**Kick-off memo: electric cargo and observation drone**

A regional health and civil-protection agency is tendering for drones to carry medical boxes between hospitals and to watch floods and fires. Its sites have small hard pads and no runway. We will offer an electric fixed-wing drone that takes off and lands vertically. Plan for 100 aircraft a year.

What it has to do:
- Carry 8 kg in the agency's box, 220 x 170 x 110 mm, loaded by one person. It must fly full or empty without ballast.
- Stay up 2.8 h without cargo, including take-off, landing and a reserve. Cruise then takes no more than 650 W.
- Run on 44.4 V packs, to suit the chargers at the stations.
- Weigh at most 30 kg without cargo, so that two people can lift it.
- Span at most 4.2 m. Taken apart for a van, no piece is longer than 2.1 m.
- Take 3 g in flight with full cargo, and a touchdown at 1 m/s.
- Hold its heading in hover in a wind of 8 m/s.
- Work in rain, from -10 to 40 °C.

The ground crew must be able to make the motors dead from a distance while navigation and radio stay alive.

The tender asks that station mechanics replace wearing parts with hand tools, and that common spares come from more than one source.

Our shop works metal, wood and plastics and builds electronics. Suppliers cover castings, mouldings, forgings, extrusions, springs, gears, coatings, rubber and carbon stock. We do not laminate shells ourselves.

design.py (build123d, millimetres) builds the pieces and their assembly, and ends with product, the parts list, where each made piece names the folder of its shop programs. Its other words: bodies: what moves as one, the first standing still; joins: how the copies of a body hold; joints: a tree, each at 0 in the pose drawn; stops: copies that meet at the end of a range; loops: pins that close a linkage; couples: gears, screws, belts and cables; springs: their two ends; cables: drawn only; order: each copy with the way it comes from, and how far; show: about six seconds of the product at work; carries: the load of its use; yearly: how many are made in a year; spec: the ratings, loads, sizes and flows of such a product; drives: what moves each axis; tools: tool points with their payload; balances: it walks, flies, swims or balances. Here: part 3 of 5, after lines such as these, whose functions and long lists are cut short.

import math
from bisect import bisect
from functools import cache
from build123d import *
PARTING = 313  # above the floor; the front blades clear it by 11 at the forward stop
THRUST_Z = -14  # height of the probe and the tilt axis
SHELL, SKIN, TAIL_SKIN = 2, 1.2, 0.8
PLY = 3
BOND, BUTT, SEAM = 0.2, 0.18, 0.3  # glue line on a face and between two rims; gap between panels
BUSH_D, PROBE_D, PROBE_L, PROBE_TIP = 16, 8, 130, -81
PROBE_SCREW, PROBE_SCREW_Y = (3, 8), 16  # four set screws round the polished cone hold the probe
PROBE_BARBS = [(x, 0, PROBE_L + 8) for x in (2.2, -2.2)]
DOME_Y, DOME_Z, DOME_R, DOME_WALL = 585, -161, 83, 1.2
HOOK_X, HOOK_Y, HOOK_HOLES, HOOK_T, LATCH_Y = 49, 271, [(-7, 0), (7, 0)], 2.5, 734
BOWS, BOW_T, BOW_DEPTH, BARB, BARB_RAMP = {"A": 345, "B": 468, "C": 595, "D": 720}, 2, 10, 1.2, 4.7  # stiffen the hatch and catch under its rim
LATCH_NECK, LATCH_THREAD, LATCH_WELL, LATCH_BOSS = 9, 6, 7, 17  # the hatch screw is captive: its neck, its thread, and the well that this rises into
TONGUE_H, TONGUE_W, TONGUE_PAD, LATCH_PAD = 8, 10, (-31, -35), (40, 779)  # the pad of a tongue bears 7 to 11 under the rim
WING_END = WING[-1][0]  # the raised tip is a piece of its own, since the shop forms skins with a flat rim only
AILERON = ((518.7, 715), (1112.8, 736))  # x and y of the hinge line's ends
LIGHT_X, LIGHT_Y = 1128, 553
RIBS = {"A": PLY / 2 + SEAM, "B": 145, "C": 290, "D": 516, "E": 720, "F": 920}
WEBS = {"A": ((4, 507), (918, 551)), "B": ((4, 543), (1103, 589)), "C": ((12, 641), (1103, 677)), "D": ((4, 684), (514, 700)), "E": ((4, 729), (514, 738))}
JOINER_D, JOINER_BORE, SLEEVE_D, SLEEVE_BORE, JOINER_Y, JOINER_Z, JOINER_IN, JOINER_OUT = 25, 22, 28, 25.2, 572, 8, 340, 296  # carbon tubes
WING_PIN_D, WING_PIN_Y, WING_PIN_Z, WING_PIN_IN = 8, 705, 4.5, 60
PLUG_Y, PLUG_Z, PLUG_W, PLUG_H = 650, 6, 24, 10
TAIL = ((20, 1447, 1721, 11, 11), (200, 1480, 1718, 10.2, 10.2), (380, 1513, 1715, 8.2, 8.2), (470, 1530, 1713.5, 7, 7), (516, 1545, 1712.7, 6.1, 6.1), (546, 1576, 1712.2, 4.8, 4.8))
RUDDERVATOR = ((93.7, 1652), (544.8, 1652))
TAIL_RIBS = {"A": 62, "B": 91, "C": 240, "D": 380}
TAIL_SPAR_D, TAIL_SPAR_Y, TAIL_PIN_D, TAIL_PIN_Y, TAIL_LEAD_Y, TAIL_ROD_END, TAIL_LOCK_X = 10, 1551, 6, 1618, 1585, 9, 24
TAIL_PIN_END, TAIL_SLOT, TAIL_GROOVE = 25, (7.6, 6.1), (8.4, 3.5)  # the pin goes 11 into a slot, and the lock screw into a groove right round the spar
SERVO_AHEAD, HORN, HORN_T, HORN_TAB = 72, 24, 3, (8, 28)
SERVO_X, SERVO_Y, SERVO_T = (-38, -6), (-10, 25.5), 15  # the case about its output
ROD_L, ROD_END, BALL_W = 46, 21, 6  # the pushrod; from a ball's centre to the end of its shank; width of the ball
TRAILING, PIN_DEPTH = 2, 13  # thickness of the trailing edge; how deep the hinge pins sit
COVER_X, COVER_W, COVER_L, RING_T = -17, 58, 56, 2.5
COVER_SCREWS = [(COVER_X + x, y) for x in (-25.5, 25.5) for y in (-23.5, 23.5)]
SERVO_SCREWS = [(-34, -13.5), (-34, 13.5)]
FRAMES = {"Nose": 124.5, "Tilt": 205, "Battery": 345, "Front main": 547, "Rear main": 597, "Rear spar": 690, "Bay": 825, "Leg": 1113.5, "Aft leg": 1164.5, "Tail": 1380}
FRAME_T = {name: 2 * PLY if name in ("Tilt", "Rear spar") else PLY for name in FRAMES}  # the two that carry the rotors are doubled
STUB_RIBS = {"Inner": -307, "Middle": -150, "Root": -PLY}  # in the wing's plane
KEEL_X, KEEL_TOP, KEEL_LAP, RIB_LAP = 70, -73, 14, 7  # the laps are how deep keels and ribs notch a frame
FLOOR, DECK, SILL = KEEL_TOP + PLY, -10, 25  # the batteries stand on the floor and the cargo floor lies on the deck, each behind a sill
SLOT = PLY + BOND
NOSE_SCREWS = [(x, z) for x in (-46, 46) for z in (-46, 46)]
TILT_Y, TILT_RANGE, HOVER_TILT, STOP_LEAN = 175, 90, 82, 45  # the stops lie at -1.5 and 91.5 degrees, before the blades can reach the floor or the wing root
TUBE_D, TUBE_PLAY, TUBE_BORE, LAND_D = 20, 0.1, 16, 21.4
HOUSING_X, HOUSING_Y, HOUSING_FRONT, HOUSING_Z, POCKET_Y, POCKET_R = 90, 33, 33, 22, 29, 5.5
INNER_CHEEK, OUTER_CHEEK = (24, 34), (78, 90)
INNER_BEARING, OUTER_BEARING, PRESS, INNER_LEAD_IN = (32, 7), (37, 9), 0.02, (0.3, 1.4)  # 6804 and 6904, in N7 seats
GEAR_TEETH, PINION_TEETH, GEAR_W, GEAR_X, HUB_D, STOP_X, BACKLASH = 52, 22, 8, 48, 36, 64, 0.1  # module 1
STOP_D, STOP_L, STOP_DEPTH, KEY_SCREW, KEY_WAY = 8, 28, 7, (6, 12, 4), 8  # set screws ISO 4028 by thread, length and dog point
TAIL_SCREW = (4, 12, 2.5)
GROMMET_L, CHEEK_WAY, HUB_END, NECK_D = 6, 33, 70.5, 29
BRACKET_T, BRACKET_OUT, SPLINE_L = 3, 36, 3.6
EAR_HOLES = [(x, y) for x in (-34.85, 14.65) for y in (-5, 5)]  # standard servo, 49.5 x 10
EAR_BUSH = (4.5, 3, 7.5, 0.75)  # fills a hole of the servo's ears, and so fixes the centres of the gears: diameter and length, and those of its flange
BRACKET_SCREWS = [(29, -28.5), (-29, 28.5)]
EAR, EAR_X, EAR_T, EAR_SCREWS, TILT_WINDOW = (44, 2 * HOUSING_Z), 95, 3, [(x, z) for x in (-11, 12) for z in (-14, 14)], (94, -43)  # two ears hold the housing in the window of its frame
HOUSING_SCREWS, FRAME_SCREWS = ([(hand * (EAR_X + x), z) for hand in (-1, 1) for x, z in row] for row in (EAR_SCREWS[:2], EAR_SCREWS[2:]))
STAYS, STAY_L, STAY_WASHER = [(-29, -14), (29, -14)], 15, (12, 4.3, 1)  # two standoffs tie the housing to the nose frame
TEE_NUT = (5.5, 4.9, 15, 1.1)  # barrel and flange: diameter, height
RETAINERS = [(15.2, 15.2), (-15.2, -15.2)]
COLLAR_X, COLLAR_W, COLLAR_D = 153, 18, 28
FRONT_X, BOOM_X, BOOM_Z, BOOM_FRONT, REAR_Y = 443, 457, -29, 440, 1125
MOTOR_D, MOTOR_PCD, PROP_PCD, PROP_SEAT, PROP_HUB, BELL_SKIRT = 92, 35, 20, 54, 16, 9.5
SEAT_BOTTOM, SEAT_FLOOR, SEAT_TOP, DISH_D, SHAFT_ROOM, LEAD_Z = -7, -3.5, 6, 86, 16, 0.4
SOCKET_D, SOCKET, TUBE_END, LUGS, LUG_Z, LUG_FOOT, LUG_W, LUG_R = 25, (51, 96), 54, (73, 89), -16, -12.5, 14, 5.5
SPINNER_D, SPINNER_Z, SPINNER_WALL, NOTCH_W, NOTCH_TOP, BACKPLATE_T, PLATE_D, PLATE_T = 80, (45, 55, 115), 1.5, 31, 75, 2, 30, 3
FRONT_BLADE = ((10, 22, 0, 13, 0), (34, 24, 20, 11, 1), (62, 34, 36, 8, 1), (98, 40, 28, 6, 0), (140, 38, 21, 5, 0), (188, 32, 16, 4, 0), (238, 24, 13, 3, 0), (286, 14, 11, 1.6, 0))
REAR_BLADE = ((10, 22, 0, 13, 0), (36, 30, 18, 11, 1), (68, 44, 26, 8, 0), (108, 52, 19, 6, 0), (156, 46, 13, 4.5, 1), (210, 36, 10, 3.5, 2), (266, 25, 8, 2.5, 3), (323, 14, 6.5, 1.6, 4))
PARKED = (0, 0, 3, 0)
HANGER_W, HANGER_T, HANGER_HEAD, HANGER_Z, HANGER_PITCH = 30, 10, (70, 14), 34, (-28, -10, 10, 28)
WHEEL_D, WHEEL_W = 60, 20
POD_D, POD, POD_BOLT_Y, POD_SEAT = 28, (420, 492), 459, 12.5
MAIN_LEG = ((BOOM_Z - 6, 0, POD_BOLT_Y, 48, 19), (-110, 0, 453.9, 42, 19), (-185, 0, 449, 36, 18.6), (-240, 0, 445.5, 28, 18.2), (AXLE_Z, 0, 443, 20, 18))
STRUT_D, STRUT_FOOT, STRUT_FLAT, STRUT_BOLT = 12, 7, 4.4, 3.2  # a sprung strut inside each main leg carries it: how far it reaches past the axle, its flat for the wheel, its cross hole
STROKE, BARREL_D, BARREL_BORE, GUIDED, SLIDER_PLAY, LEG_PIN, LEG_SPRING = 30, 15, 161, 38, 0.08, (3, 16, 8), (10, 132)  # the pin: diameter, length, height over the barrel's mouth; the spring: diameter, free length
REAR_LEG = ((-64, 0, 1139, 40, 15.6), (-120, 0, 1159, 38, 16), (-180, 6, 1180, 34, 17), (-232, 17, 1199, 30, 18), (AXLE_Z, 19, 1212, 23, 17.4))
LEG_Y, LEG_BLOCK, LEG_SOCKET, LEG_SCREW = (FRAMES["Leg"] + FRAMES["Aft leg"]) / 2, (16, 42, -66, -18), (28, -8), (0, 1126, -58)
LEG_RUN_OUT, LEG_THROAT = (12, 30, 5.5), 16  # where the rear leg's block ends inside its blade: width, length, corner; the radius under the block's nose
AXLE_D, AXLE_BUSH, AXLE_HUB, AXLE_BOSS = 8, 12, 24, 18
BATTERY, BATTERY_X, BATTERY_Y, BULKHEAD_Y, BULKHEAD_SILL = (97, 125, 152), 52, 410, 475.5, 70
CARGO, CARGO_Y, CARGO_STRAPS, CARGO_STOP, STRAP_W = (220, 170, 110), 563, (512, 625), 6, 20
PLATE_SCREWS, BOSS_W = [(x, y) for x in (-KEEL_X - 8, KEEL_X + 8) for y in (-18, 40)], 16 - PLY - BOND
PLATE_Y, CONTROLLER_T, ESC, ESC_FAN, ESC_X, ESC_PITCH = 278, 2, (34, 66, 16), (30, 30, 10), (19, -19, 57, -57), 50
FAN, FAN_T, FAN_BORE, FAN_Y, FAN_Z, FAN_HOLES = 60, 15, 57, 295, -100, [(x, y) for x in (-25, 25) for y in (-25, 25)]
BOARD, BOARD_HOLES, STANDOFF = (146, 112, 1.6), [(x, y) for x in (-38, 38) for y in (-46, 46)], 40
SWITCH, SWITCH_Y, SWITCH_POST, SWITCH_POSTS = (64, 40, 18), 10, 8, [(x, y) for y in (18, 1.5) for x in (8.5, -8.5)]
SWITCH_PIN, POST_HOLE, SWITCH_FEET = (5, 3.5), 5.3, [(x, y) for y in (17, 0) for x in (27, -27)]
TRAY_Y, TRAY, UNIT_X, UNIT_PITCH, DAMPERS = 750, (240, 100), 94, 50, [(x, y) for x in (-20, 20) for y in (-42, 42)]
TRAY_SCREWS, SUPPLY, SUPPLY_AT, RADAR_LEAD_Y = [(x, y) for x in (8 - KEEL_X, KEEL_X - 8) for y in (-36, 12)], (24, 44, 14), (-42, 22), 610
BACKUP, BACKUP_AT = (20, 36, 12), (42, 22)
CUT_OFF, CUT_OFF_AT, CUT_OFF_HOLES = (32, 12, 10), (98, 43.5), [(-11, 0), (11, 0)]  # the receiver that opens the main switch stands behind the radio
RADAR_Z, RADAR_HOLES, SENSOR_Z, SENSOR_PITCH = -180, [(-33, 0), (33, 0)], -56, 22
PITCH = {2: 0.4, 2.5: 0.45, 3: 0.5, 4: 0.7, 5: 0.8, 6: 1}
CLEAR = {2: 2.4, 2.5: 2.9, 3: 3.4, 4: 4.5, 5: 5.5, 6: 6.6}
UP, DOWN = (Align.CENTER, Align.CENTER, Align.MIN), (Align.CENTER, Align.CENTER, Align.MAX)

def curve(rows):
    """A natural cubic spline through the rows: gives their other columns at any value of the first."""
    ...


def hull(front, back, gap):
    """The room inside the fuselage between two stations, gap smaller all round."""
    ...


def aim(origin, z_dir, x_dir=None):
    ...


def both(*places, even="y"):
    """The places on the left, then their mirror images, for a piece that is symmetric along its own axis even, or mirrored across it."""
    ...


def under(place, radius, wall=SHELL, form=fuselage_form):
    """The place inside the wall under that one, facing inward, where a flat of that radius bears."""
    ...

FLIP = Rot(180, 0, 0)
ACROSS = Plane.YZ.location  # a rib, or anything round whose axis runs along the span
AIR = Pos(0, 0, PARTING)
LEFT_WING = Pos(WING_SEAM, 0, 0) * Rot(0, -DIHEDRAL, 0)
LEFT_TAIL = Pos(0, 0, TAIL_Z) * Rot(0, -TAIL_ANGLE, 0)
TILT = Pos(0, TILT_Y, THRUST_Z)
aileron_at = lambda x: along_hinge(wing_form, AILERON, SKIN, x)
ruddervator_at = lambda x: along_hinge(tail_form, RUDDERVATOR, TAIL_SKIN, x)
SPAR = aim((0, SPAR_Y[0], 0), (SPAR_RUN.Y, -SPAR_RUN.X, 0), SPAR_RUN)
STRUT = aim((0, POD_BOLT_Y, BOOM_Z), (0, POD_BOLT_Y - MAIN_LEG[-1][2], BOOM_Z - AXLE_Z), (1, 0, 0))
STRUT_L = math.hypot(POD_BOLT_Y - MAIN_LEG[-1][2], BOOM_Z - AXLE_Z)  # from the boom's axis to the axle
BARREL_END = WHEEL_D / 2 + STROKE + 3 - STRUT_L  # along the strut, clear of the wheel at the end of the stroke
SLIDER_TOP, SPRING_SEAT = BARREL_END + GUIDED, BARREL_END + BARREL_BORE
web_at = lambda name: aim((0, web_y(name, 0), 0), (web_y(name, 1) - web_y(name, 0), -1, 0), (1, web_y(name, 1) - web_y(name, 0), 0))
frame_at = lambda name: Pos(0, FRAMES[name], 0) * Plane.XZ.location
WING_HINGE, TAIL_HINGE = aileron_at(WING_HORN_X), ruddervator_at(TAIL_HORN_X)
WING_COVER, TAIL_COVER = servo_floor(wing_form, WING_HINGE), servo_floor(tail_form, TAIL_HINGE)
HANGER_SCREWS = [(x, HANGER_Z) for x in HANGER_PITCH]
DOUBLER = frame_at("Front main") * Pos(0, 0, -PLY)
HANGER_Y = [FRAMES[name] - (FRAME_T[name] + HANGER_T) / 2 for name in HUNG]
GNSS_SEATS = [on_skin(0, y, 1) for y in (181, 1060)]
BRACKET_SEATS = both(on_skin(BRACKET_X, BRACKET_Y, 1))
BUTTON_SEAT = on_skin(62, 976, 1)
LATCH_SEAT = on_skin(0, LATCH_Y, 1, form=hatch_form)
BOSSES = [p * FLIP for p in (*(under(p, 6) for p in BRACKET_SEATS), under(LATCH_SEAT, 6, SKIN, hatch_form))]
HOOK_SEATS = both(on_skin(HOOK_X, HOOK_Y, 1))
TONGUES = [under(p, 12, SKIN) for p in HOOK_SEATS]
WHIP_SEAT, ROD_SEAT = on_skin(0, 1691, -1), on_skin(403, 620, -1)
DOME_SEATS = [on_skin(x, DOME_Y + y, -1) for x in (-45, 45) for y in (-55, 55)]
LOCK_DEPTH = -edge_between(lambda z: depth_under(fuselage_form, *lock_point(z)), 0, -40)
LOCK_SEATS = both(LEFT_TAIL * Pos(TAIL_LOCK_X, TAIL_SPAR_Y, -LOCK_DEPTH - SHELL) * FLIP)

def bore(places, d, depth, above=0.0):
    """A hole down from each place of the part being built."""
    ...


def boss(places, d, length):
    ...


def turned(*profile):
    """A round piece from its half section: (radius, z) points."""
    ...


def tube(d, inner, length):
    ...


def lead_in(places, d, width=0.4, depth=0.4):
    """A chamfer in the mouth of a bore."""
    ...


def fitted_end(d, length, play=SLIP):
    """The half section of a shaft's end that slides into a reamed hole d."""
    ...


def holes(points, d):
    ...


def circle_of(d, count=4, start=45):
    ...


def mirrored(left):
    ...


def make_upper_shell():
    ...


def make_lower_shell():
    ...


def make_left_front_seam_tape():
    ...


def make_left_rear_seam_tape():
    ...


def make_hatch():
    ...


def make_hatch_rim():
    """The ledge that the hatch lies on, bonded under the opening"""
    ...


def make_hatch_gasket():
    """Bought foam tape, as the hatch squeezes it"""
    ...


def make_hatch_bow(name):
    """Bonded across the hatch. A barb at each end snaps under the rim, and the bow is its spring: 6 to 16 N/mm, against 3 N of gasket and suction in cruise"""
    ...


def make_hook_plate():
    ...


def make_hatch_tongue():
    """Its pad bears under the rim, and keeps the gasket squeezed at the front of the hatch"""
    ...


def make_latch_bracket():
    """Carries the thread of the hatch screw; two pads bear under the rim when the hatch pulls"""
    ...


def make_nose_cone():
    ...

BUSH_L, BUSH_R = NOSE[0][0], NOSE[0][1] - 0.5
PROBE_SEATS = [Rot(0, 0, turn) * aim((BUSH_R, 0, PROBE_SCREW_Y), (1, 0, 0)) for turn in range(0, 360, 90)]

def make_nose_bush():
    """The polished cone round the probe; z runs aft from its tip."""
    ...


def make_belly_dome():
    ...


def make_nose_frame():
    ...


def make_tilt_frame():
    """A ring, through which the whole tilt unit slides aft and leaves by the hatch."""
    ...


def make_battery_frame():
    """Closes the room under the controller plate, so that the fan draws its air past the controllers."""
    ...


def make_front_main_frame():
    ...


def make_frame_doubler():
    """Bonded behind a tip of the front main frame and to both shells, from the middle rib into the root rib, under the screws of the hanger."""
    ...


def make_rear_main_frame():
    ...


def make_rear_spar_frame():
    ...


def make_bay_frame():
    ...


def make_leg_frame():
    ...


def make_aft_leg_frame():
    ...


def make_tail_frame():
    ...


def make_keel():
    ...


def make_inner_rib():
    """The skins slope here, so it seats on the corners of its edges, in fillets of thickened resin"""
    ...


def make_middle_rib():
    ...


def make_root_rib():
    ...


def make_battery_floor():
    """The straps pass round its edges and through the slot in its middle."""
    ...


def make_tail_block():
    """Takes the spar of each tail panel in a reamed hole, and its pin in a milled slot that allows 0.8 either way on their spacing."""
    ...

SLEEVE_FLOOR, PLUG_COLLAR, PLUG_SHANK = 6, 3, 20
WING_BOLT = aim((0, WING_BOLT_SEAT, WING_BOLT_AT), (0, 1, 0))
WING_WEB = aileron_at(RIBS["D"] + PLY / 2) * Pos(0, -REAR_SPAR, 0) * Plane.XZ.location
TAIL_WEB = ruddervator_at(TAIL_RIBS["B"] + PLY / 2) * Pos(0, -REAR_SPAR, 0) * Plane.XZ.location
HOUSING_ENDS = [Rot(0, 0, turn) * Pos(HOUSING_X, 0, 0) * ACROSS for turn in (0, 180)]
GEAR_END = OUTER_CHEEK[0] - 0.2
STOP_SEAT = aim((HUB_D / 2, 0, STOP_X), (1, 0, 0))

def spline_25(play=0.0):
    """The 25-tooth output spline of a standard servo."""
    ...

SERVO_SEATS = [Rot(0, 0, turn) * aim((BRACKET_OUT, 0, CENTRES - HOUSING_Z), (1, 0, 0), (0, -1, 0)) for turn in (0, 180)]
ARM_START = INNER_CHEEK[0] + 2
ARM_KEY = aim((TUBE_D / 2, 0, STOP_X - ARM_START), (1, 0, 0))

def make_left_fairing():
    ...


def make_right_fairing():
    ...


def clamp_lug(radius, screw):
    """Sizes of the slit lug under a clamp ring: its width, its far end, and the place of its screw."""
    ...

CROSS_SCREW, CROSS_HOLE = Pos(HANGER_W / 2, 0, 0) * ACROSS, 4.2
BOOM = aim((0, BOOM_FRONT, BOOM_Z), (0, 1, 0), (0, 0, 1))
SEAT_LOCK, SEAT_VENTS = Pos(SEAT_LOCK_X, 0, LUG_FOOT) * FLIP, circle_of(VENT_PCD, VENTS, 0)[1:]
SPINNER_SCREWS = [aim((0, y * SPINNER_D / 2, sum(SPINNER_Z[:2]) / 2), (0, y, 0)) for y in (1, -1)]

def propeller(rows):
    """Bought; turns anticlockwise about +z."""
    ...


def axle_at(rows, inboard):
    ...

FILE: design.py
MAIN_AXLE, REAR_AXLE, WHEEL_ROOM = axle_at(MAIN_LEG, STRUT_FLAT), axle_at(REAR_LEG, AXLE_BOSS / 2), WHEEL_D / 2 + 2


def leg_blade(rows, axle, hole=0.0):
    """With a hole, it has a boss that carries the axle."""
    with BuildPart() as part:
        for z, x, y, chord, thick in rows:
            with BuildSketch(Plane.XY.offset(z)):
                with Locations((x, y)):
                    Ellipse(chord / 2, thick / 2, rotation=90)
        loft()
        if hole:
            boss([axle], AXLE_HUB, AXLE_BOSS)
        with Locations(axle):
            Cylinder(WHEEL_ROOM, WHEEL_W, align=UP, mode=Mode.SUBTRACT)
        if hole:
            bore([axle], hole, AXLE_BOSS + 1)
    return part.part


STRUT_AXLE, STRUT_PIN = aim((-STRUT_FLAT, 0, -STRUT_L), (-1, 0, 0)), aim((0, -LEG_PIN[1] / 2, BARREL_END + LEG_PIN[2]), (0, 1, 0))
BORE_POINT = math.tan(math.radians(20))  # the rise of a drill's point
STRUT_STEM = [(r, TUBE_D / 2 - z) for r, z in fitted_end(STRUT_D, TUBE_D / 2 - SPRING_SEAT - 12)[:3]] + [(BARREL_D / 2, SPRING_SEAT + 6)]
SLIDER_FIT = [(r, SLIDER_TOP - z) for r, z in fitted_end(STRUT_D, GUIDED + STROKE + 2, SLIDER_PLAY)]
SLIDER_SLOT = (BARREL_END + LEG_PIN[2] - STROKE / 2, STROKE + LEG_PIN[0], LEG_PIN[0] + 0.1)  # middle, length, width


def make_leg_strut():
    """Its stem goes across the boom, where the leg bolt pins it; its barrel holds the spring and guides the slider. z = 0 is the boom's axis"""
    r = STRUT_D / 2
    with BuildPart() as part:
        add(turned((0, TUBE_D / 2), *STRUT_STEM, (BARREL_D / 2, BARREL_END), (r, BARREL_END), (r, SPRING_SEAT), (0, SPRING_SEAT + r * BORE_POINT)))
        lead_in([Pos(0, 0, BARREL_END) * FLIP], STRUT_D)
        bore([STRUT_PIN * FLIP], LEG_PIN[0] - PRESS, LEG_PIN[1])
        with Locations(ACROSS):
            Hole(STRUT_BOLT / 2)
    return part.part


def make_leg_slider():
    """The axle screws into its foot. The strut's pin runs in its slot, keeps the wheel straight and ends the stroke both ways"""
    with BuildPart() as part:
        add(turned((0, SLIDER_TOP), *SLIDER_FIT, (STRUT_D / 2, -STRUT_L - STRUT_FOOT), (0, -STRUT_L - STRUT_FOOT)))
        with Locations(STRUT_AXLE):
            Box(2 * WHEEL_ROOM, 2 * WHEEL_ROOM, STRUT_D, align=UP, mode=Mode.SUBTRACT)
        bore([STRUT_AXLE], 6, STRUT_D)
        with BuildSketch(Plane.XZ):
            with Locations((0, SLIDER_SLOT[0])):
                SlotOverall(*SLIDER_SLOT[1:], rotation=90)
        extrude(amount=STRUT_D, both=True, mode=Mode.SUBTRACT)
    return part.part


def make_leg_spring():
    """Bought polyurethane rod, at its fitted length; rubbing in the barrel, it also damps the rebound"""
    return tube(LEG_SPRING[0], 0, SPRING_SEAT - SLIDER_TOP + (STRUT_D - LEG_SPRING[0]) / 2 * BORE_POINT)


@cache
def make_left_main_leg():
    """A hollow fairing round the strut. It is not bonded: the leg bolt frees both."""
    bolt = Pos(0, POD_BOLT_Y, BOOM_Z)
    with BuildPart() as part:
        with BuildSketch(Plane.XY.offset(BOOM_Z)):
            with BuildLine():
                EllipticalCenterArc((0, POD[0] + 22), POD_D / 2, 22, start_angle=-90, arc_size=90)
                Polyline((POD_D / 2, POD[0] + 22), (POD_D / 2, POD[1] - 8), (POD_D / 2 - 2, POD[1]), (0, POD[1]), (0, POD[0]))
            make_face()
        revolve(axis=Axis((0, 0, BOOM_Z), (0, 1, 0)))
        add(leg_blade(MAIN_LEG, MAIN_AXLE))
        with Locations((0, POD_BOLT_Y, STROKE + 8 - PARTING)):  # it does not rise with the wheel, and stays 8 clear of the pad at full stroke
            Box(100, 100, 50, align=DOWN, mode=Mode.SUBTRACT)
        with Locations(STRUT * Pos(0, 0, STROKE) * STRUT_AXLE):
            Cylinder(WHEEL_ROOM, WHEEL_W, align=UP, mode=Mode.SUBTRACT)
        for z, x, y, chord, thick in (BOOM_Z - 20, *curve(MAIN_LEG[::-1])(BOOM_Z - 20)), *MAIN_LEG[1:-1]:
            with BuildSketch(Plane.XY.offset(z)):
                with Locations((x, y)):
                    Ellipse(chord / 2 - 2.5, thick / 2 - 1.5, rotation=90)
        loft(mode=Mode.SUBTRACT)
        bore([aim((0, POD[1], BOOM_Z), (0, 1, 0))], TUBE_D + BOND, POD[1] - BOOM_FRONT)
        bore([STRUT * Pos(0, 0, TUBE_D / 2 + SEAM)], STRUT_D + 2 * BOND, STRUT_L + 2 * TUBE_D)
        with BuildSketch(Plane(STRUT * Pos(0, 0, STRUT_STEM[-2][1]))):
            SlotOverall(LEG_PIN[1] + 4 * BOND, BARREL_D + 2 * BOND, rotation=90)
        extrude(amount=-STRUT_L, mode=Mode.SUBTRACT)
        bore([bolt * Pos(POD_D, 0, 0) * ACROSS], CLEAR[3], 2 * POD_D)
        bore([bolt * Pos(POD_D, 0, 0) * ACROSS], 7.5, POD_D - POD_SEAT)
        with BuildSketch(Plane(bolt * ACROSS * FLIP * Pos(0, 0, POD_SEAT))):
            RegularPolygon(2.9, 6, major_radius=False)
        extrude(amount=POD_D, mode=Mode.SUBTRACT)
    return part.part


def make_right_main_leg():
    return mirrored(make_left_main_leg())


def make_rear_leg():
    """Plugs into its socket; one screw from below holds it."""
    (width, length, bottom, top), (z, x, y, *_) = LEG_BLOCK, REAR_LEG[1]
    with BuildPart() as part:
        with BuildSketch(Plane((0, LEG_Y, bottom))) as block:
            RectangleRounded(width, length, 2)
        with BuildSketch(Plane((x, y, z))):  # the block runs out into the blade without a step
            RectangleRounded(*LEG_RUN_OUT)
        loft()
        extrude(block.sketch, amount=top - bottom)
        add(leg_blade(REAR_LEG, REAR_AXLE, AXLE_BUSH + BOND))
        bore([Pos(LEG_SCREW) * FLIP], CLEAR[4], top - LEG_SCREW[2])
        bore([LEG_SCREW], 7.6, 60)
        with BuildSketch(Plane.YZ):  # the way to the screw is open to the front
            with Locations((LEG_SCREW[1], bottom)):
                RectangleRounded(length, top - bottom, LEG_THROAT, align=(Align.MAX, Align.MAX))
        extrude(amount=width, both=True, mode=Mode.SUBTRACT)
    return part.part


def make_leg_socket():
    """Bonded between the two leg frames"""
    (width, length, _, top), (outside, roof) = LEG_BLOCK, LEG_SOCKET
    with BuildPart() as part:
        add(hull(FRAMES["Leg"] + SLOT / 2, FRAMES["Aft leg"] - SLOT / 2, 0.15))
        with Locations((0, LEG_Y, roof)):
            Box(outside, 2 * length, 100, align=DOWN, mode=Mode.INTERSECT)
        with BuildSketch(Plane((0, LEG_Y, top))):
            RectangleRounded(width + 2 * BOND, length + 2 * BOND, 2)
        extrude(amount=-60, mode=Mode.SUBTRACT)
        bore([(*LEG_SCREW[:2], roof)], CLEAR[4], roof - top)
        bore([(*LEG_SCREW[:2], roof)], 5, 7)
    return part.part


def make_axle_bush():
    """Bonded into the foot of the rear leg; takes the axle's thread"""
    return turned((3, 0), (3, -AXLE_BOSS), (AXLE_BUSH / 2 - 0.5, -AXLE_BOSS), (AXLE_BUSH / 2, 0.5 - AXLE_BOSS), (AXLE_BUSH / 2, 0))


def make_wheel():
    """Bought."""
    r, w = WHEEL_D / 2, WHEEL_W / 2 - 0.2
    with BuildPart() as part:
        with BuildSketch(Plane.XZ):
            with BuildLine():
                Polyline((6.5, w - 1.2), (6.5, w), (AXLE_D / 2 + 0.05, w), (AXLE_D / 2 + 0.05, -w), (6.5, -w), (6.5, 1.2 - w))
                Spline((6.5, 1.2 - w), (r - 9, -w + 2.6), (r, 0), (r - 9, w - 2.6), (6.5, w - 1.2))
            make_face()
        revolve(axis=Axis.Z)
    return part.part


# ---------------------------------------------------------------- Bought units

def make_tilt_servo():
    """Standard servo, 40 x 20; the underside of its ears lies on z = 0."""
    with BuildPart() as part:
        with BuildSketch(Plane((-10.1, 0, -26.7))):
            RectangleRounded(40.4, 20, 1)
        extrude(amount=36.7)
        with BuildSketch(Plane((-10.1, 0, 0))):
            RectangleRounded(54.5, 20, 1.6)
        extrude(amount=2.5)
        boss([Pos(0, 0, 11.6), Pos(-8, 0, 11.6)], 13, 2)
        bore([(x, y, 2.5) for x, y in EAR_HOLES], EAR_BUSH[0], 2.5)
        bore([(0, 0, 11.6)], 8.1, 5.1)
    return part.part


def make_tilt_servo_output():
    with BuildPart() as part:
        boss([Pos(0, 0, 12)], 8, 5.4)
        with BuildSketch(Plane.XY.offset(12)):
            Polygon(*spline_25(), align=None)
        extrude(amount=SPLINE_L - 0.2)
        bore([(0, 0, 12 + SPLINE_L)], 3, 7.5)
    return part.part


def make_wing_servo():
    """It lies flat; its output runs along x."""
    with BuildPart() as part:
        with BuildSketch(Plane((sum(SERVO_X) / 2, sum(SERVO_Y) / 2, 0))):
            RectangleRounded(SERVO_X[1] - SERVO_X[0], SERVO_Y[1] - SERVO_Y[0], 1.5)
        extrude(amount=SERVO_T / 2, both=True)
        bore([Pos(SERVO_X[1], 0, 0) * ACROSS], 5.1, 5.1)
        bore([(x, y + sum(SERVO_Y) / 2, SERVO_T / 2) for x, y in SERVO_SCREWS], 2, SERVO_T)
    return part.part


def make_wing_servo_arm():
    with BuildPart() as part:
        with BuildSketch(Plane.YZ):
            with Locations((0, -HORN / 2)):
                SlotCenterToCenter(HORN, 8, rotation=90)
        extrude(amount=-HORN_T)
        boss([ACROSS], 5, 5 - SERVO_X[1])
        bore([Pos(0, 0, -HORN) * ACROSS], 3, HORN_T)
    return part.part


def make_rod_end():
    with BuildPart() as part:
        Cylinder(6, 4.5, rotation=(90, 0, 0))
        boss([Pos(0, 0, -5)], 6.5, ROD_END - 5)
        with BuildSketch(Plane.XY.offset(-ROD_END)):
            RegularPolygon(3.5, 6, major_radius=False)
        extrude(amount=3)
        bore([Pos(0, 0, -ROD_END) * FLIP], 3, 10)
        Sphere(4, mode=Mode.SUBTRACT)
    return part.part


def make_rod_end_ball():
    with BuildPart() as part:
        Sphere(3.96)
        Box(8, BALL_W, 8, mode=Mode.INTERSECT)
        Cylinder(1.5, BALL_W, rotation=(90, 0, 0), mode=Mode.SUBTRACT)
    return part.part


def unit(width, length, high, tapped_at=(), depth=6):
    """A boxed unit that stands on z = 0, with M3 threads in its base."""
    with BuildPart() as part:
        with BuildSketch():
            RectangleRounded(width, length, 3)
        extrude(amount=high)
        chamfer(part.edges().group_by(Axis.Z)[-1], 1)
        if tapped_at:
            bore([Pos(*p) * FLIP for p in tapped_at], 3, depth)
    return part.part


ESC_HOLES, UNIT_HOLES, SENSOR_HOLES = ([(0, -pitch / 2), (0, pitch / 2)] for pitch in (ESC_PITCH, UNIT_PITCH, SENSOR_PITCH))


def make_motor_controller():
    with BuildPart() as part:
        add(unit(*ESC, ESC_HOLES))
        with Locations((0, 0, ESC[2])):
            with GridLocations(5, 1, 6, 1):
                Box(2.5, ESC[1], 6, mode=Mode.SUBTRACT)  # fins
            Box(*ESC_FAN, align=UP)  # its own fan, without the rotor
        bore([(0, 0, ESC[2] + ESC_FAN[2])], ESC_FAN[0] - 2, ESC_FAN[2])
    return part.part


def make_main_switch():
    """Four screws hold it by its feet, and carry no current. The pins of its four copper posts, which are its output, are then soldered into the board."""
    posts, feet = ([Pos(x, y - SWITCH_Y, SWITCH_POST) for x, y in points] for points in (SWITCH_POSTS, SWITCH_FEET))
    with BuildPart() as part:
        add(Pos(0, 0, SWITCH_POST) * unit(*SWITCH))
        boss(posts, 9, SWITCH_POST)
        boss(posts, SWITCH_PIN[0], SWITCH_POST + SWITCH_PIN[1])
        boss(feet, 6, SWITCH_POST)
        bore([foot * Pos(0, 0, -SWITCH_POST) * FLIP for foot in feet], 3, SWITCH_POST)
    return part.part


def make_fan_frame():
    """It blows toward -z."""
    with BuildPart() as part:
        with BuildSketch():
            RectangleRounded(FAN, FAN, 4)
            Circle(FAN_BORE / 2, mode=Mode.SUBTRACT)
            holes(FAN_HOLES, 4.3)
        extrude(amount=FAN_T)
        Cylinder(FAN / 4, 2.4, align=UP)
        with PolarLocations(FAN * 0.36, 3):
            Box(FAN / 4, 3.8, 2.4, align=UP)
    return part.part


def make_fan_rotor():
    with BuildPart() as part:
        with Locations((0, 0, 8.5)):
            Cylinder(FAN / 4, 11.4)
            with PolarLocations(FAN * 0.34, 7):
                Box(13, 15, 1, rotation=(38, 0, 0))
    return part.part


def flanged_unit(body, flange, points):
    with BuildPart() as part:
        add(unit(*body))
        with BuildSketch():
            RectangleRounded(*flange, 4)
            holes(points, CLEAR[3])
        extrude(amount=2.5)
    return part.part


def make_autopilot():
    with BuildPart() as part:
        add(flanged_unit((48, 72, 18), (52, 96), DAMPERS))
        with Locations((0, 0, 18)):
            Box(38, 38, 18, align=UP)  # the heated sensor module
    return part.part


def make_radar_altimeter():
    return flanged_unit((56, 56, 20), (78, 20), RADAR_HOLES)


BATTERY_PORT, QS8 = (0, -36, BATTERY[2]), (30, 15, 12)


def make_battery():
    with BuildPart() as part:
        add(unit(*BATTERY))
        with Locations(BATTERY_PORT):
            Box(QS8[0] + BOND, QS8[1] + BOND, QS8[2], align=DOWN, mode=Mode.SUBTRACT)  # QS8 socket
    return part.part

def make_battery_plug():
    with BuildPart() as part:
        Box(*QS8, align=DOWN)
        add(unit(36, 20, 22))
    return part.part


def strap(load):
    """Round a load and the floor under it."""
    width, _, high = load
    with BuildPart() as part:
        with BuildSketch(Plane.XZ):
            with Locations((0, (high - PLY) / 2)):
                RectangleRounded(width + 3, high + PLY + 3, 1.5)
                Rectangle(width, high + PLY, mode=Mode.SUBTRACT)
        extrude(amount=STRAP_W / 2, both=True)
    return part.part


def make_tee_nut():
    """Without its prongs"""
    barrel, length, flange, thick = TEE_NUT
    return turned((2, -length), (barrel / 2, -length), (barrel / 2, 0), (flange / 2, 0), (flange / 2, thick), (2, thick))


def dog_screw(d, length, dog):
    """Set screw ISO 4028; z = 0 is the shoulder behind its point."""
    top = length - d / 2
    with BuildPart() as part:
        add(turned((0, -d / 2), (dog / 2 - 0.3, -d / 2), (dog / 2 - 0.02, 0.3 - d / 2), (dog / 2 - 0.02, 0), (d / 2, 0), (d / 2, top), (0, top)))
        with BuildSketch(Plane.XY.offset(top)):
            RegularPolygon(d / 4, 6, major_radius=False)
        extrude(amount=-0.6 * d, mode=Mode.SUBTRACT)
    return part.part


def set_screw(d, length):
    """ISO 4026; z = 0 is its top."""
    with BuildPart() as part:
        add(turned((0, -length), (0.38 * d, -length), (d / 2, 0.12 * d - length), (d / 2, 0), (0, 0)))
        with BuildSketch():
            RegularPolygon(d / 4, 6, major_radius=False)
        extrude(amount=-0.6 * d, mode=Mode.SUBTRACT)
    return part.part


def make_arm_grommet():
    """Guards the motor leads where they twist into the arm"""
    return turned((5.5, GROMMET_L), (5.5, -1), (6.5, -2), (9.5, -2), (9.5, 0), (TUBE_BORE / 2, 0), (TUBE_BORE / 2, GROMMET_L))


def make_damper():
    with BuildPart() as part:
        Cylinder(5, DAMPER, align=UP)
        bore([FLIP, Pos(0, 0, DAMPER)], 3, 4.2)
    return part.part


def make_housing_stay():
    d, flats, stud, neck = 4, 7, 8, 1.5 * PITCH[4]
    with BuildPart() as part:
        Cylinder(0.59 * flats, STAY_L, align=UP)
        chamfer(part.edges().filter_by(GeomType.CIRCLE), 0.08 * flats)
        with BuildSketch():
            RegularPolygon(flats / 2, 6, major_radius=False, rotation=30)
        extrude(amount=STAY_L, mode=Mode.INTERSECT)
        bore([(0, 0, STAY_L)], d, stud)
        boss([Location()], d - 1.3 * PITCH[4], neck)
        boss([Pos(0, 0, -neck)], d, stud - neck)
        chamfer(part.edges().group_by(Axis.Z)[0], 0.6 * PITCH[4])
    return part.part


def make_wing_socket():
    with BuildPart() as part:
        Box(PLUG_W, PLUG_H, 16, align=DOWN)
        Box(PLUG_W - 3, PLUG_H - 3, 7, align=DOWN, mode=Mode.SUBTRACT)
    return part.part


def make_wing_plug():
    with BuildPart() as part:
        Box(PLUG_W, PLUG_H, 10, align=UP)
        Box(PLUG_W - 3.6, PLUG_H - 3.6, 6.5, align=DOWN)
    return part.part


STUD = [(0, -9), (3, -9), (3, 0)]  # the M6 x 0.75 bulkhead stud of an antenna


def make_gnss_antenna():
    return turned(*STUD, (11, 0), (15, 1.5), (15, 57), (14.2, 59.2), (12, 60), (0, 60))


def swivel_antenna(seat, lean, *profile):
    """Its rod hangs from a knuckle, so many degrees aft of plumb."""
    hanging = (seat.inverse() * Pos(seat.position) * Rot(lean, 0, 0) * Pos(0, 0, -1)).position
    with BuildPart() as part:
        add(turned(*STUD, (6.5, 0), (6.5, 16), (0, 16)))
        with Locations(aim((0, 0, 14), hanging)):
            add(turned((0, 0), *profile))
    return part.part


def make_whip_antenna():
    return swivel_antenna(WHIP_SEAT, 6, (5.5, 0), (6.3, 4), (6.3, 22), (5.3, 23), (5.3, 121), (2.8, 161), (2.5, 214), (0, 215))


def make_rod_antenna():
    return swivel_antenna(ROD_SEAT, 0, (5, 0), (5.3, 4), (5.3, 108), (4, 110), (0, 110))


def make_arming_button():
    return turned((0, -14), (6, -14), (6, 0), (7, 0), (7, 0.8), (5, 1.2), (0, 1.5))


def make_pitot_probe():
    """One barb leads to the mouth, the other to the ring of static holes."""
    with BuildPart() as part:
        add(turned((0, 0), (1, 0), (3, 1.5), (PROBE_D / 2, 5), (PROBE_D / 2, PROBE_L), (0, PROBE_L)))
        barbs = [Pos(*barb) for barb in PROBE_BARBS]
        boss(barbs, 3, PROBE_BARBS[0][2] - PROBE_L)
        bore(barbs, 1.6, 20)
        bore([FLIP], 1.8, 20)
        bore([Rot(0, 0, turn) * aim((PROBE_D / 2, 0, 50), (1, 0, 0)) for turn in range(45, 360, 90)], 0.8, 1.5)
    return part.part


def make_navigation_light():
    with BuildPart() as part:
        add(turned((0, -14), (5, -14), (5, 0), (8, 0), (8, 9), (0, 9)))
        with Locations((0, 0, 9)):
            Sphere(8, arc_size1=0)
    return part.part


def make_hatch_screw():
    """It is screwed through a thread in the hatch, and then hangs in that by its neck: undone, it is the handle that lifts the hatch."""
    tip = -LATCH_NECK - LATCH_THREAD
    with BuildPart() as part:
        add(turned((0, tip), (2, tip), (2.5, tip + 0.5), (2.5, -LATCH_NECK), (1.9, -LATCH_NECK), (1.9, 0), (9, 0), (9, 1.5), (5, 3), (0, 3)))
        with BuildSketch(Plane.XY.offset(2.5)):
            SlotOverall(42, 7)
        extrude(amount=5)
    return part.part


def flanged_bush(d, length, flange, thick):
    """With a bore of 3; z = 0 is the underside of its flange."""
    return turned((1.53, thick - length), (d / 2, thick - length), (d / 2, 0), (flange / 2, 0), (flange / 2, thick), (1.53, thick))


def make_axle():
    """Shoulder screw ISO 7379; z = 0 is its shoulder."""
    with BuildPart() as part:
        add(turned((0, -11), (3, -11), (3, 0), (AXLE_D / 2, 0), (AXLE_D / 2, WHEEL_W), (6.5, WHEEL_W), (6.5, WHEEL_W + 5.5), (0, WHEEL_W + 5.5)))
        with BuildSketch(Plane.XY.offset(WHEEL_W + 5.5)):
            RegularPolygon(2, 6, major_radius=False)
        extrude(amount=-3.3, mode=Mode.SUBTRACT)
    return part.part


HEADS = {"ISO4762": {3: (5.5, 3), 4: (7, 4), 6: (10, 6)}, "ISO7380": {2.5: (4.7, 1.3), 3: (5.7, 1.65), 4: (7.6, 2.2)}, "ISO7045": {2: (4, 1.6)}, "ISO10642": {3: (6.72, 1.86)}}


@cache
def screw(name):
    kind, size = name.split()
    d, length = (float(v) for v in size.lstrip("M").split("x"))
    head, high = HEADS[kind][d]
    shank, top = [(0, -length), (0.38 * d, -length), (d / 2, 0.12 * d - length)], 0 if kind == "ISO10642" else high
    crown = {"ISO4762": [(d / 2, 0), (head / 2, 0), (head / 2, 0.9 * high), (0.45 * head, high)], "ISO10642": [(d / 2, -high), (head / 2, 0)]}
    with BuildPart() as part:
        add(turned(*shank, *crown.get(kind, [(d / 2, 0), (head / 2, 0), (head / 2, 0.2 * high), (0.42 * head, 0.65 * high), (0.26 * head, high)]), (0, top)))
        with BuildSketch(Plane.XY.offset(top)):
            RegularPolygon(0.33 * d, 6, major_radius=False)
        extrude(amount=-0.6 * high, mode=Mode.SUBTRACT)
    return part.part


def nut(d, flats, high):
    with BuildPart() as part:
        with BuildSketch():
            RegularPolygon(flats / 2, 6, major_radius=False)
            Circle(d / 2, mode=Mode.SUBTRACT)
        extrude(amount=high)
    return part.part


def insert(d, length):
    return turned((d / 2, 0), (d / 2, -length), (d / 2 + 0.5, -length), (d / 2 + 0.5, 0))


def dowel(d, length):
    return turned((0, 0), (0.4 * d, 0), (d / 2, 0.1 * d), (d / 2, length - 0.1 * d), (0.4 * d, length), (0, length))


# ---------------------------------------------------------------- Where each copy stands; left before right, front before rear, wing before tail

def spread(seats, points, z=0.0, turn=Location()):
    return [seat * Pos(*point, z) * turn for seat in seats for point in points]


def moved(places, *moves):
    return [place * move for place in places for move in moves]


def linkage(hinge, cover):
    """The places of a surface's servo and its arm, and of the pushrod's two eyes."""
    servo = cover * Pos(0, -sum(SERVO_Y) / 2, SERVO_T / 2)
    arm = Location(servo.position, hinge.orientation)
    a, b = ((p * Pos(BALL_W / 2, 0, -HORN)).position for p in (arm, hinge))
    return servo, arm, [aim(p, p - q, Plane(hinge).x_dir.cross(p - q)) for p, q in ((a, b), (b, a))]


WINGS, TAILS = both(LEFT_WING, even="x"), both(LEFT_TAIL, even="x")
HINGES, COVERS = [LEFT_WING * WING_HINGE, LEFT_TAIL * TAIL_HINGE], [LEFT_WING * WING_COVER, LEFT_TAIL * TAIL_COVER]
SERVOS, SERVO_ARMS, EYES = zip(*map(linkage, HINGES, COVERS))
BUSHES = [panel * hinge_at(x) * Rot(0, turn, 0) for panel, hinge_at, ends in ((LEFT_WING, aileron_at, (RIBS["D"] + PLY / 2 + 0.14, WING_END - 0.14)), (LEFT_TAIL, ruddervator_at, (TAIL_RIBS["B"] + PLY / 2, TAIL[-1][0])))
          for x, turn in zip(ends, (90, -90))]
PINS = [panel * hinge_at(x) * Rot(0, turn, 0) * Pos(0, 0, PIN_DEPTH - 20) for panel, hinge_at, ends in ((LEFT_WING, aileron_at, AILERON), (LEFT_TAIL, ruddervator_at, RUDDERVATOR))
        for (x, _), turn in zip(ends, (90, -90))]
JOINERS = both(LEFT_WING * Pos(-JOINER_IN, JOINER_Y, JOINER_Z) * ACROSS, even="x")
SHAFTS = both(TILT * ACROSS * Rot(0, 0, 90 + STOP_LEAN))
ARMS = both(TILT * ACROSS * Pos(0, 0, ARM_START))
BRACKET = TILT * Pos(0, 0, HOUSING_Z)
TILT_SERVOS = moved([BRACKET], *SERVO_SEATS)
MESHED = (6.5 * 360 / GEAR_TEETH - STOP_LEAN) * GEAR_TEETH / PINION_TEETH  # a gap of the gear is uppermost when the pin leans by six and a half teeth
OUTPUTS = [servo * Rot(0, 0, 90 + side * MESHED) for servo, side in zip(TILT_SERVOS, (1, -1))]
PINIONS = moved(OUTPUTS, Pos(0, 0, GEAR_X - BRACKET_OUT))
STAY_SEATS = [TILT * aim((x, -HOUSING_FRONT, z), (0, -1, 0)) for x, z in STAYS]
RETAINER_SEATS = spread(moved([TILT], *HOUSING_ENDS), RETAINERS)
COLLARS = both(TILT * Pos(COLLAR_X + COLLAR_W / 2, 0, 0) * ACROSS * Rot(0, 0, 90), even="z")
MOTORS = both(aim((FRONT_X, TILT_Y, THRUST_Z), (0, -1, 0), (-1, 0, 0)), aim((BOOM_X, REAR_Y, BOOM_Z), (0, 0, 1), (0, -1, 0)))
BELLS = [motor * Rot(0, 0, turn) for motor, turn in zip(MOTORS, PARKED)]
SPINNERS = moved(BELLS[::2], Rot(0, 0, 90))
HUBS = [hub for front, rear in zip(SPINNERS, BELLS[1::2]) for hub in (front * Pos(0, 0, PROP_SEAT + BACKPLATE_T), rear * Pos(0, 0, PROP_SEAT))]
HANGERS = both(*(Pos(BOOM_X, y, BOOM_Z) * Plane.XZ.location for y in HANGER_Y), even="z")
POD_BOLTS = both(Pos(BOOM_X, POD_BOLT_Y, BOOM_Z) * ACROSS)
STRUTS = both(Pos(BOOM_X, 0, 0) * STRUT)
AXLES = [*both(Pos(BOOM_X, 0, 0) * MAIN_AXLE), REAR_AXLE]
CONTROLLERS = Pos(0, PLATE_Y, KEEL_TOP + CONTROLLER_T)
ESCS = spread([CONTROLLERS], [(x, 0) for x in ESC_X])
POWER_BOARD = CONTROLLERS * Pos(0, 0, STANDOFF)
MAIN_SWITCH, FAN_SEAT = POWER_BOARD * Pos(0, SWITCH_Y, BOARD[2]), Pos(0, FAN_Y, FAN_Z)
TRAY_TOP, DAMPER = Pos(0, TRAY_Y, FLOOR), 10
UNITS = spread([TRAY_TOP], [(UNIT_X, 0), (-UNIT_X, 0), SUPPLY_AT, BACKUP_AT])
CUT_OFF_SEAT = TRAY_TOP * Pos(*CUT_OFF_AT, 0)
RADAR, NOSE_BUSH = Pos(0, DOME_Y, RADAR_Z), aim((0, 0, THRUST_Z), (0, 1, 0), (1, 0, 0))
SENSOR = aim((0, FRAMES["Nose"] - PLY / 2, SENSOR_Z), (0, -1, 0), (0, 0, 1))
BATTERIES = [Pos(x, BATTERY_Y, FLOOR) for x in (BATTERY_X, -BATTERY_X)]
behind_tilt = lambda points, y: [TILT * aim((x, y, z), (0, 1, 0)) for x, z in points]
LIGHTS = both(LEFT_WING * aim((LIGHT_X, LIGHT_Y, 2), (0, -1, 0)))
ONCE = [Location()]


def clamp_screw(radius, size):
    width, _, at = clamp_lug(radius, size)
    return aim((width / 2, at, 0), (1, 0, 0))


AT = {
    **dict.fromkeys(("Upper shell", "Lower shell", "Hatch", "Hatch rim", "Hatch gasket", "Latch bracket", "Nose cone", "Belly dome", "Tail block", "Rear leg", "Leg socket", "Left fairing", "Right fairing", "Fan duct",
                     "Left front seam tape", "Right front seam tape", "Left rear seam tape", "Right rear seam tape"), ONCE),
    **{f"Hatch bow {name}": [Pos(0, y, 0) * Plane.XZ.location] for name, y in BOWS.items()},
    "Hook plate": moved(HOOK_SEATS, Pos(0, 0, HOOK_T / 2)),
    "Hatch tongue": TONGUES,
    "Tongue screw": spread(TONGUES, HOOK_HOLES, TONGUE_H),
    "Bracket insert": BOSSES[:2],
    "Latch insert": moved(BOSSES[2:], Pos(0, 0, -LATCH_WELL)),
    "Latch bracket screw": BRACKET_SEATS,
    "Hatch screw": [LATCH_SEAT],
    "Nose insert": [aim((x, FRAMES["Nose"] - PLY / 2, z), (0, 1, 0)) for x, z in NOSE_SCREWS],
    "Nose screw": [aim((x, FRAMES["Nose"] + PLY / 2, z), (0, 1, 0)) for x, z in NOSE_SCREWS],
    "Nose bush": [NOSE_BUSH],
    "Probe screw": [NOSE_BUSH * seat * Pos(0, 0, PROBE_D / 2 + PROBE_SCREW[1] - BUSH_R) for seat in PROBE_SEATS],
    "Pitot probe": [aim((0, PROBE_TIP, THRUST_Z), (0, 1, 0), (1, 0, 0))],
    "Airspeed sensor": [SENSOR],
    "Sensor screw": spread([SENSOR], SENSOR_HOLES, -PLY, FLIP),
    "Dome insert": moved(DOME_SEATS, Pos(0, 0, 0.4) * FLIP),
    "Dome screw": [under(p, 3) for p in DOME_SEATS],
    "Radar altimeter": [RADAR],
    "Radar insert": spread([RADAR], RADAR_HOLES),
    "Radar screw": spread([RADAR], RADAR_HOLES, 2.5),
    **{f"{name} frame": [frame_at(name)] for name in FRAMES},
    "Frame doubler": both(DOUBLER, even="z"),
    "Keel": both(Pos(KEEL_X, 0, 0) * ACROSS, even="z"),
    **{f"{name} rib": both(LEFT_WING * Pos(x, 0, 0) * ACROSS, even="z") for name, x in STUB_RIBS.items()},
    "Battery floor": [Pos(0, 0, FLOOR - PLY / 2)],
    "Cargo floor": [Pos(0, 0, DECK + PLY / 2)],
    "Cargo stop": [Pos(0, CARGO_Y + (CARGO[1] + CARGO_STOP) / 2 + 1, DECK + 1.5 * PLY)],
    "Battery stop": [Pos(0, BULKHEAD_Y, 0) * Plane.XZ.location],
    "Avionics tray": [TRAY_TOP * Pos(0, 0, -PLY / 2)],
    "Damper": spread([TRAY_TOP], DAMPERS),
    "Damper screw": spread([TRAY_TOP], DAMPERS, -PLY, FLIP),
    "Tray screw": spread(UNITS[:2], UNIT_HOLES, -PLY, FLIP) + spread(UNITS[2:], SENSOR_HOLES, -PLY, FLIP) + spread([CUT_OFF_SEAT], CUT_OFF_HOLES, -PLY, FLIP),
    "Autopilot": [TRAY_TOP * Pos(0, 0, DAMPER)],
    "Autopilot screw": spread([TRAY_TOP], DAMPERS, DAMPER + 2.5),
    "Radio": UNITS[:1],
    "GNSS receiver": UNITS[1:2],
    "Servo supply": UNITS[2:3],
    "Backup regulator": UNITS[3:],
    "Cut-off receiver": [CUT_OFF_SEAT],
    "Controller plate": [CONTROLLERS * Pos(0, 0, -CONTROLLER_T / 2)],
    **dict.fromkeys(("Plate boss", "Plate insert"), spread([CONTROLLERS], PLATE_SCREWS, -CONTROLLER_T) + spread([TRAY_TOP], TRAY_SCREWS, -PLY)),
    "Plate screw": spread([CONTROLLERS], PLATE_SCREWS) + spread([TRAY_TOP], TRAY_SCREWS),
    **dict.fromkeys(("Fan frame", "Fan rotor"), [FAN_SEAT]),
    "Fan insert": spread([FAN_SEAT], FAN_HOLES),
    "Fan screw": spread([FAN_SEAT], FAN_HOLES, FAN_T),
    "Front motor controller": ESCS[:2],
    "Motor controller": ESCS[2:],
    "Controller screw": spread(ESCS, ESC_HOLES, -CONTROLLER_T, FLIP) + spread([CONTROLLERS], BOARD_HOLES, -CONTROLLER_T, FLIP),
    "Standoff": spread([CONTROLLERS], BOARD_HOLES),
    "Power board": [POWER_BOARD],
    "Board screw": spread([POWER_BOARD], BOARD_HOLES, BOARD[2]),
    "Main switch": [MAIN_SWITCH],
    "Switch screw": spread([POWER_BOARD], SWITCH_FEET, 0, FLIP),
    **dict.fromkeys(("Battery", "Battery strap"), BATTERIES),
    "Battery plug": moved(BATTERIES, Pos(BATTERY_PORT)),
    "Cargo strap": [Pos(0, y, DECK + PLY) for y in CARGO_STRAPS],
    "GNSS antenna": GNSS_SEATS,
    "Whip antenna": [WHIP_SEAT],
    "Rod antenna": [ROD_SEAT],
    "Antenna nut": [under(p, 5) for p in (*GNSS_SEATS, WHIP_SEAT, ROD_SEAT)],
    "Arming button": [BUTTON_SEAT],
    "Button nut": [under(BUTTON_SEAT, 8)],
    "Tilt housing": [TILT],
    "Housing ear": both(TILT * Pos(EAR_X, HOUSING_Y + EAR_T / 2, 0) * Plane.XZ.location, even="z"),
    "Housing screw": behind_tilt(HOUSING_SCREWS, HOUSING_Y + EAR_T),
    "Frame screw": behind_tilt(FRAME_SCREWS, HOUSING_Y + EAR_T),
    "Tee nut": moved(behind_tilt(FRAME_SCREWS, HOUSING_Y - FRAME_T["Tilt"]), FLIP),
    **dict.fromkeys(("Inner bearing outer ring", "Inner bearing inner ring"), moved(SHAFTS, Pos(0, 0, INNER_CHEEK[1] - INNER_BEARING[1]))),
    **dict.fromkeys(("Outer bearing outer ring", "Outer bearing inner ring"), moved(SHAFTS, Pos(0, 0, HOUSING_X - OUTER_BEARING[1]))),
    "Housing stay": STAY_SEATS,
    "Stay washer": moved(STAY_SEATS, Pos(0, 0, STAY_L)) + moved(STAY_SEATS, Pos(0, 0, STAY_L + STAY_WASHER[2] + PLY)),
    "Stay screw": moved(STAY_SEATS, Pos(0, 0, STAY_L + 2 * STAY_WASHER[2] + PLY)),
    "Retaining washer": RETAINER_SEATS,
    "Retaining screw": moved(RETAINER_SEATS, Pos(0, 0, 0.8)),
    "Tilt gear": SHAFTS,
    "Arm spacer": moved(SHAFTS, Pos(0, 0, GEAR_END + 0.05)),
    **dict.fromkeys(("Tilt arm", "Arm grommet"), ARMS),
    "Key screw": moved(ARMS, ARM_KEY),
    "Stop pin": moved(SHAFTS, STOP_SEAT * Pos(0, 0, -STOP_DEPTH)),
    "Servo bracket": [BRACKET],
    "Servo bracket screw": spread([BRACKET], BRACKET_SCREWS, BRACKET_T),
    "Tilt servo": TILT_SERVOS,
    "Tilt servo output": OUTPUTS,
    "Servo ear bush": spread(TILT_SERVOS, EAR_HOLES, 2.5),
    "Tilt servo screw": spread(TILT_SERVOS, EAR_HOLES, 2.5 + EAR_BUSH[3]),
    "Tilt pinion": PINIONS,
    "Pinion washer": moved(PINIONS, Pos(0, 0, SPLINE_L)),
    "Pinion screw": moved(PINIONS, Pos(0, 0, SPLINE_L + 0.5)),
    "Arm collar": COLLARS,
    "Collar screw": moved(COLLARS, clamp_screw(COLLAR_D / 2, 3)),
    "Motor seat": MOTORS,
    "Front motor stator": MOTORS[::2],
    "Front motor bell": BELLS[::2],
    "Motor stator": MOTORS[1::2],
    "Motor bell": BELLS[1::2],
    "Motor screw": spread(MOTORS, circle_of(MOTOR_PCD), SEAT_BOTTOM, FLIP),
    "Lead bush": moved(MOTORS, Pos(DISH_D / 2 - 1, 0, LEAD_Z) * ACROSS),
    "Seat screw": moved(MOTORS, *(aim((x, LUG_W / 2, LUG_Z), (0, 1, 0)) for x in LUGS)),
    "Seat lock screw": moved(MOTORS, SEAT_LOCK),
    **{f"{name} propeller": [hub] for name, hub in zip(("Left front", "Left rear", "Right front", "Right rear"), HUBS)},
    "Propeller plate": moved(HUBS, Pos(0, 0, PROP_HUB)),
    "Propeller screw": spread(HUBS, circle_of(PROP_PCD), PROP_HUB + PLATE_T),
    **dict.fromkeys(("Spinner", "Spinner backplate"), SPINNERS),
    "Spinner screw": moved(SPINNERS, *SPINNER_SCREWS),
    "Boom": both(Pos(BOOM_X, 0, 0) * BOOM),
    "Boom hanger": HANGERS,
    "Hanger screw": both(*spread(HANGERS[:2], HANGER_SCREWS, -HANGER_T / 2 - 2 * PLY, FLIP)),
    "Boom screw": moved(HANGERS, clamp_screw(HANGER_W / 2, 4)),
    "Boom cross screw": moved(HANGERS[::2], CROSS_SCREW),
    "Left main leg": [Pos(BOOM_X, 0, 0)],
    "Right main leg": [Pos(-BOOM_X, 0, 0)],
    **dict.fromkeys(("Leg strut", "Leg slider"), STRUTS),
    "Leg spring": moved(STRUTS, Pos(0, 0, SLIDER_TOP)),
    "Leg pin": moved(STRUTS, STRUT_PIN),
    "Leg bolt": moved(POD_BOLTS, Pos(0, 0, POD_SEAT)),
    "Leg nut": moved(POD_BOLTS, FLIP * Pos(0, 0, POD_SEAT)),
    "Rear leg insert": [Pos(*LEG_SCREW[:2], LEG_SOCKET[1])],
    "Rear leg screw": [Pos(LEG_SCREW) * FLIP],
    "Axle": AXLES,
    "Axle bush": AXLES[2:],
    "Wheel": moved(AXLES, Pos(0, 0, WHEEL_W / 2)),
    **dict.fromkeys(("Joiner sleeve", "Sleeve end"), JOINERS),
    "Joiner plug": moved(JOINERS, Pos(0, 0, SLEEVE_FLOOR)),
    "Wing joiner": moved(JOINERS, Pos(0, 0, SLEEVE_FLOOR + PLUG_COLLAR)),
    "Wing bolt": moved(JOINERS, WING_BOLT),
    "Pin sleeve": both(LEFT_WING * Pos(STUB_RIBS["Middle"] - 4, WING_PIN_Y, WING_PIN_Z) * ACROSS),
    "Incidence pin": both(LEFT_WING * Pos(-WING_PIN_IN, WING_PIN_Y, WING_PIN_Z) * ACROSS),
    **dict.fromkeys(("Wing socket", "Wing plug"), both(LEFT_WING * Pos(0, PLUG_Y, PLUG_Z) * ACROSS)),
    **dict.fromkeys(("Wing spar", "Upper spar cap", "Lower spar cap"), both(LEFT_WING * SPAR, even="z")),
    **{f"Wing rib {name}": both(LEFT_WING * Pos(x, 0, 0) * ACROSS, even="z") for name, x in RIBS.items()},
    **{f"Core web {name}": both(LEFT_WING * web_at(name), even="z") for name in WEBS},
    "Wing rear spar": both(LEFT_WING * WING_WEB, even="z"),
    **{f"{hand} {name}": [wing] for hand, wing in zip(("Left", "Right"), WINGS) for name in ("wing upper skin", "wing lower skin", "wing seam tape", "wing tip", "aileron")},
    "Red navigation light": LIGHTS[:1],
    "Green navigation light": LIGHTS[1:],
    **{f"{hand} {name}": [tail] for hand, tail in zip(("Left", "Right"), TAILS) for name in ("tail upper skin", "tail lower skin", "ruddervator")},
    **dict.fromkeys(("Tail tip", "Tail seam tape"), both(LEFT_TAIL, even="z")),
    **{f"Tail rib {name}": both(LEFT_TAIL * Pos(x, 0, 0) * ACROSS, even="z") for name, x in TAIL_RIBS.items()},
    "Tail rear spar": both(LEFT_TAIL * TAIL_WEB, even="z"),
    "Tail spar": both(LEFT_TAIL * Pos(TAIL_ROD_END, TAIL_SPAR_Y, 0) * ACROSS, even="x"),
    "Tail pin": both(LEFT_TAIL * Pos(TAIL_PIN_END, TAIL_PIN_Y, 0) * ACROSS),
    "Tail lock insert": moved(LOCK_SEATS, Pos(0, 0, -SHELL - 0.6)),
    "Tail lock screw": moved(LOCK_SEATS, Pos(0, 0, (TAIL_GROOVE[0] + TAIL_SCREW[0]) / 2 - LOCK_DEPTH - SHELL)),
    "Hinge bush": both(*BUSHES),
    "Hinge pin": both(*PINS),
    "Horn": both(*moved(HINGES, Pos(-HORN_T / 2, 0, 0) * ACROSS), even="z"),
    "Servo ring": both(*moved(COVERS, Pos(0, 0, RING_T / 2)), even="z"),
    "Servo cover": both(*moved(COVERS, Pos(0, 0, -0.5)), even="z"),
    "Cover screw": both(*spread(COVERS, COVER_SCREWS, -1, FLIP)),
    "Surface servo": both(*SERVOS, even="z"),
    "Surface servo arm": both(*SERVO_ARMS),
    "Surface servo screw": both(*spread(COVERS, SERVO_SCREWS, -1, FLIP)),
    **dict.fromkeys(("Rod end", "Rod end ball"), both(*EYES[0], *EYES[1])),
    "Pushrod": both(*(a * Pos(0, 0, (ROD_L - (a.position - b.position).length) / 2) for a, b in EYES)),
    "Jam nut": moved(both(*EYES[0], *EYES[1]), Pos(0, 0, -ROD_END) * FLIP),
    "Link screw": both(*(p * Pos(BALL_W, 0, -HORN) * ACROSS for pair in zip(SERVO_ARMS, HINGES) for p in pair)),
}


def copies(name, piece):
    return [AIR * place * piece for place in AT[name]]


if __name__ == "__main__":
    front_propeller, rear_propeller = propeller(FRONT_BLADE), propeller(REAR_BLADE)
    assembly = Compound(children=[
        *copies("Upper shell", make_upper_shell()),  # Upper shell
        *copies("Lower shell", make_lower_shell()),  # Lower shell
        *copies("Left front seam tape", make_left_front_seam_tape()),  # Left front seam tape
        *copies("Right front seam tape", mirrored(make_left_front_seam_tape())),  # Right front seam tape
        *copies("Left rear seam tape", make_left_rear_seam_tape()),  # Left rear seam tape
        *copies("Right rear seam tape", mirrored(make_left_rear_seam_tape())),  # Right rear seam tape
        *copies("Hatch", make_hatch()),  # Hatch
        *copies("Hatch bow A", make_hatch_bow("A")),  # Hatch bow A
        *copies("Hatch bow B", make_hatch_bow("B")),  # Hatch bow B
        *copies("Hatch bow C", make_hatch_bow("C")),  # Hatch bow C
        *copies("Hatch bow D", make_hatch_bow("D")),  # Hatch bow D
        *copies("Hatch rim", make_hatch_rim()),  # Hatch rim
        *copies("Hatch gasket", make_hatch_gasket()),  # Hatch gasket
        *copies("Latch bracket", make_latch_bracket()),  # Latch bracket
        *copies("Nose cone", make_nose_cone()),  # Nose cone
        *copies("Belly dome", make_belly_dome()),  # Belly dome
        *copies("Tail block", make_tail_block()),  # Tail block
        *copies("Rear leg", make_rear_leg()),  # Rear leg
        *copies("Leg socket", make_leg_socket()),  # Leg socket
        *copies("Left fairing", make_left_fairing()),  # Left fairing
        *copies("Right fairing", make_right_fairing()),  # Right fairing
        *copies("Hook plate", make_hook_plate()),  # Hook plate
        *copies("Hatch tongue", make_hatch_tongue()),  # Hatch tongue
        *copies("Tongue screw", screw("ISO7380 M2.5x12")),  # Tongue screw, nylon patch
        *copies("Bracket insert", insert(4, 6)),  # Bracket insert
        *copies("Latch insert", insert(5, 8)),  # Latch insert
        *copies("Latch bracket screw", screw("ISO7380 M4x8")),  # Latch bracket screw, nylon patch
        *copies("Hatch screw", make_hatch_screw()),  # Hatch screw, nylon patch
        *copies("Nose insert", insert(3, 5)),  # Nose insert
        *copies("Nose screw", screw("ISO7380 M3x8")),  # Nose screw, thread lock
        *copies("Nose bush", make_nose_bush()),  # Nose bush
        *copies("Pitot probe", make_pitot_probe()),  # Pitot probe
        *copies("Probe screw", set_screw(*PROBE_SCREW)),  # Probe screw, thread lock
        *copies("Airspeed sensor", unit(14, 32, 12, SENSOR_HOLES)),  # Airspeed sensor
        *copies("Sensor screw", screw("ISO7380 M3x8")),  # Sensor screw, nylon patch
        *copies("Dome insert", insert(3, 5)),  # Dome insert
        *copies("Dome screw", screw("ISO7380 M3x8")),  # Dome screw, nylon patch
        *copies("Radar altimeter", make_radar_altimeter()),  # Radar altimeter
        *copies("Radar insert", insert(3, 5)),  # Radar insert
        *copies("Radar screw", screw("ISO7380 M3x8")),  # Radar screw, nylon patch
        *copies("Nose frame", make_nose_frame()),  # Nose frame

        *copies("Tilt frame", make_tilt_frame()),  # Tilt frame
        *copies("Battery frame", make_battery_frame()),  # Battery frame
        *copies("Front main frame", make_front_main_frame()),  # Front main frame
        *copies("Frame doubler", make_frame_doubler()),  # Frame doubler
        *copies("Rear main frame", make_rear_main_frame()),  # Rear main frame
        *copies("Rear spar frame", make_rear_spar_frame()),  # Rear spar frame
        *copies("Bay frame", make_bay_frame()),  # Bay frame
        *copies("Leg frame", make_leg_frame()),  # Leg frame
        *copies("Aft leg frame", make_aft_leg_frame()),  # Aft leg frame
        *copies("Tail frame", make_tail_frame()),  # Tail frame
        *copies("Keel", make_keel()),  # Keel
        *copies("Inner rib", make_inner_rib()),  # Inner rib
        *copies("Middle rib", make_middle_rib()),  # Middle rib
        *copies("Root rib", make_root_rib()),  # Root rib
        *copies("Battery floor", make_battery_floor()),  # Battery floor
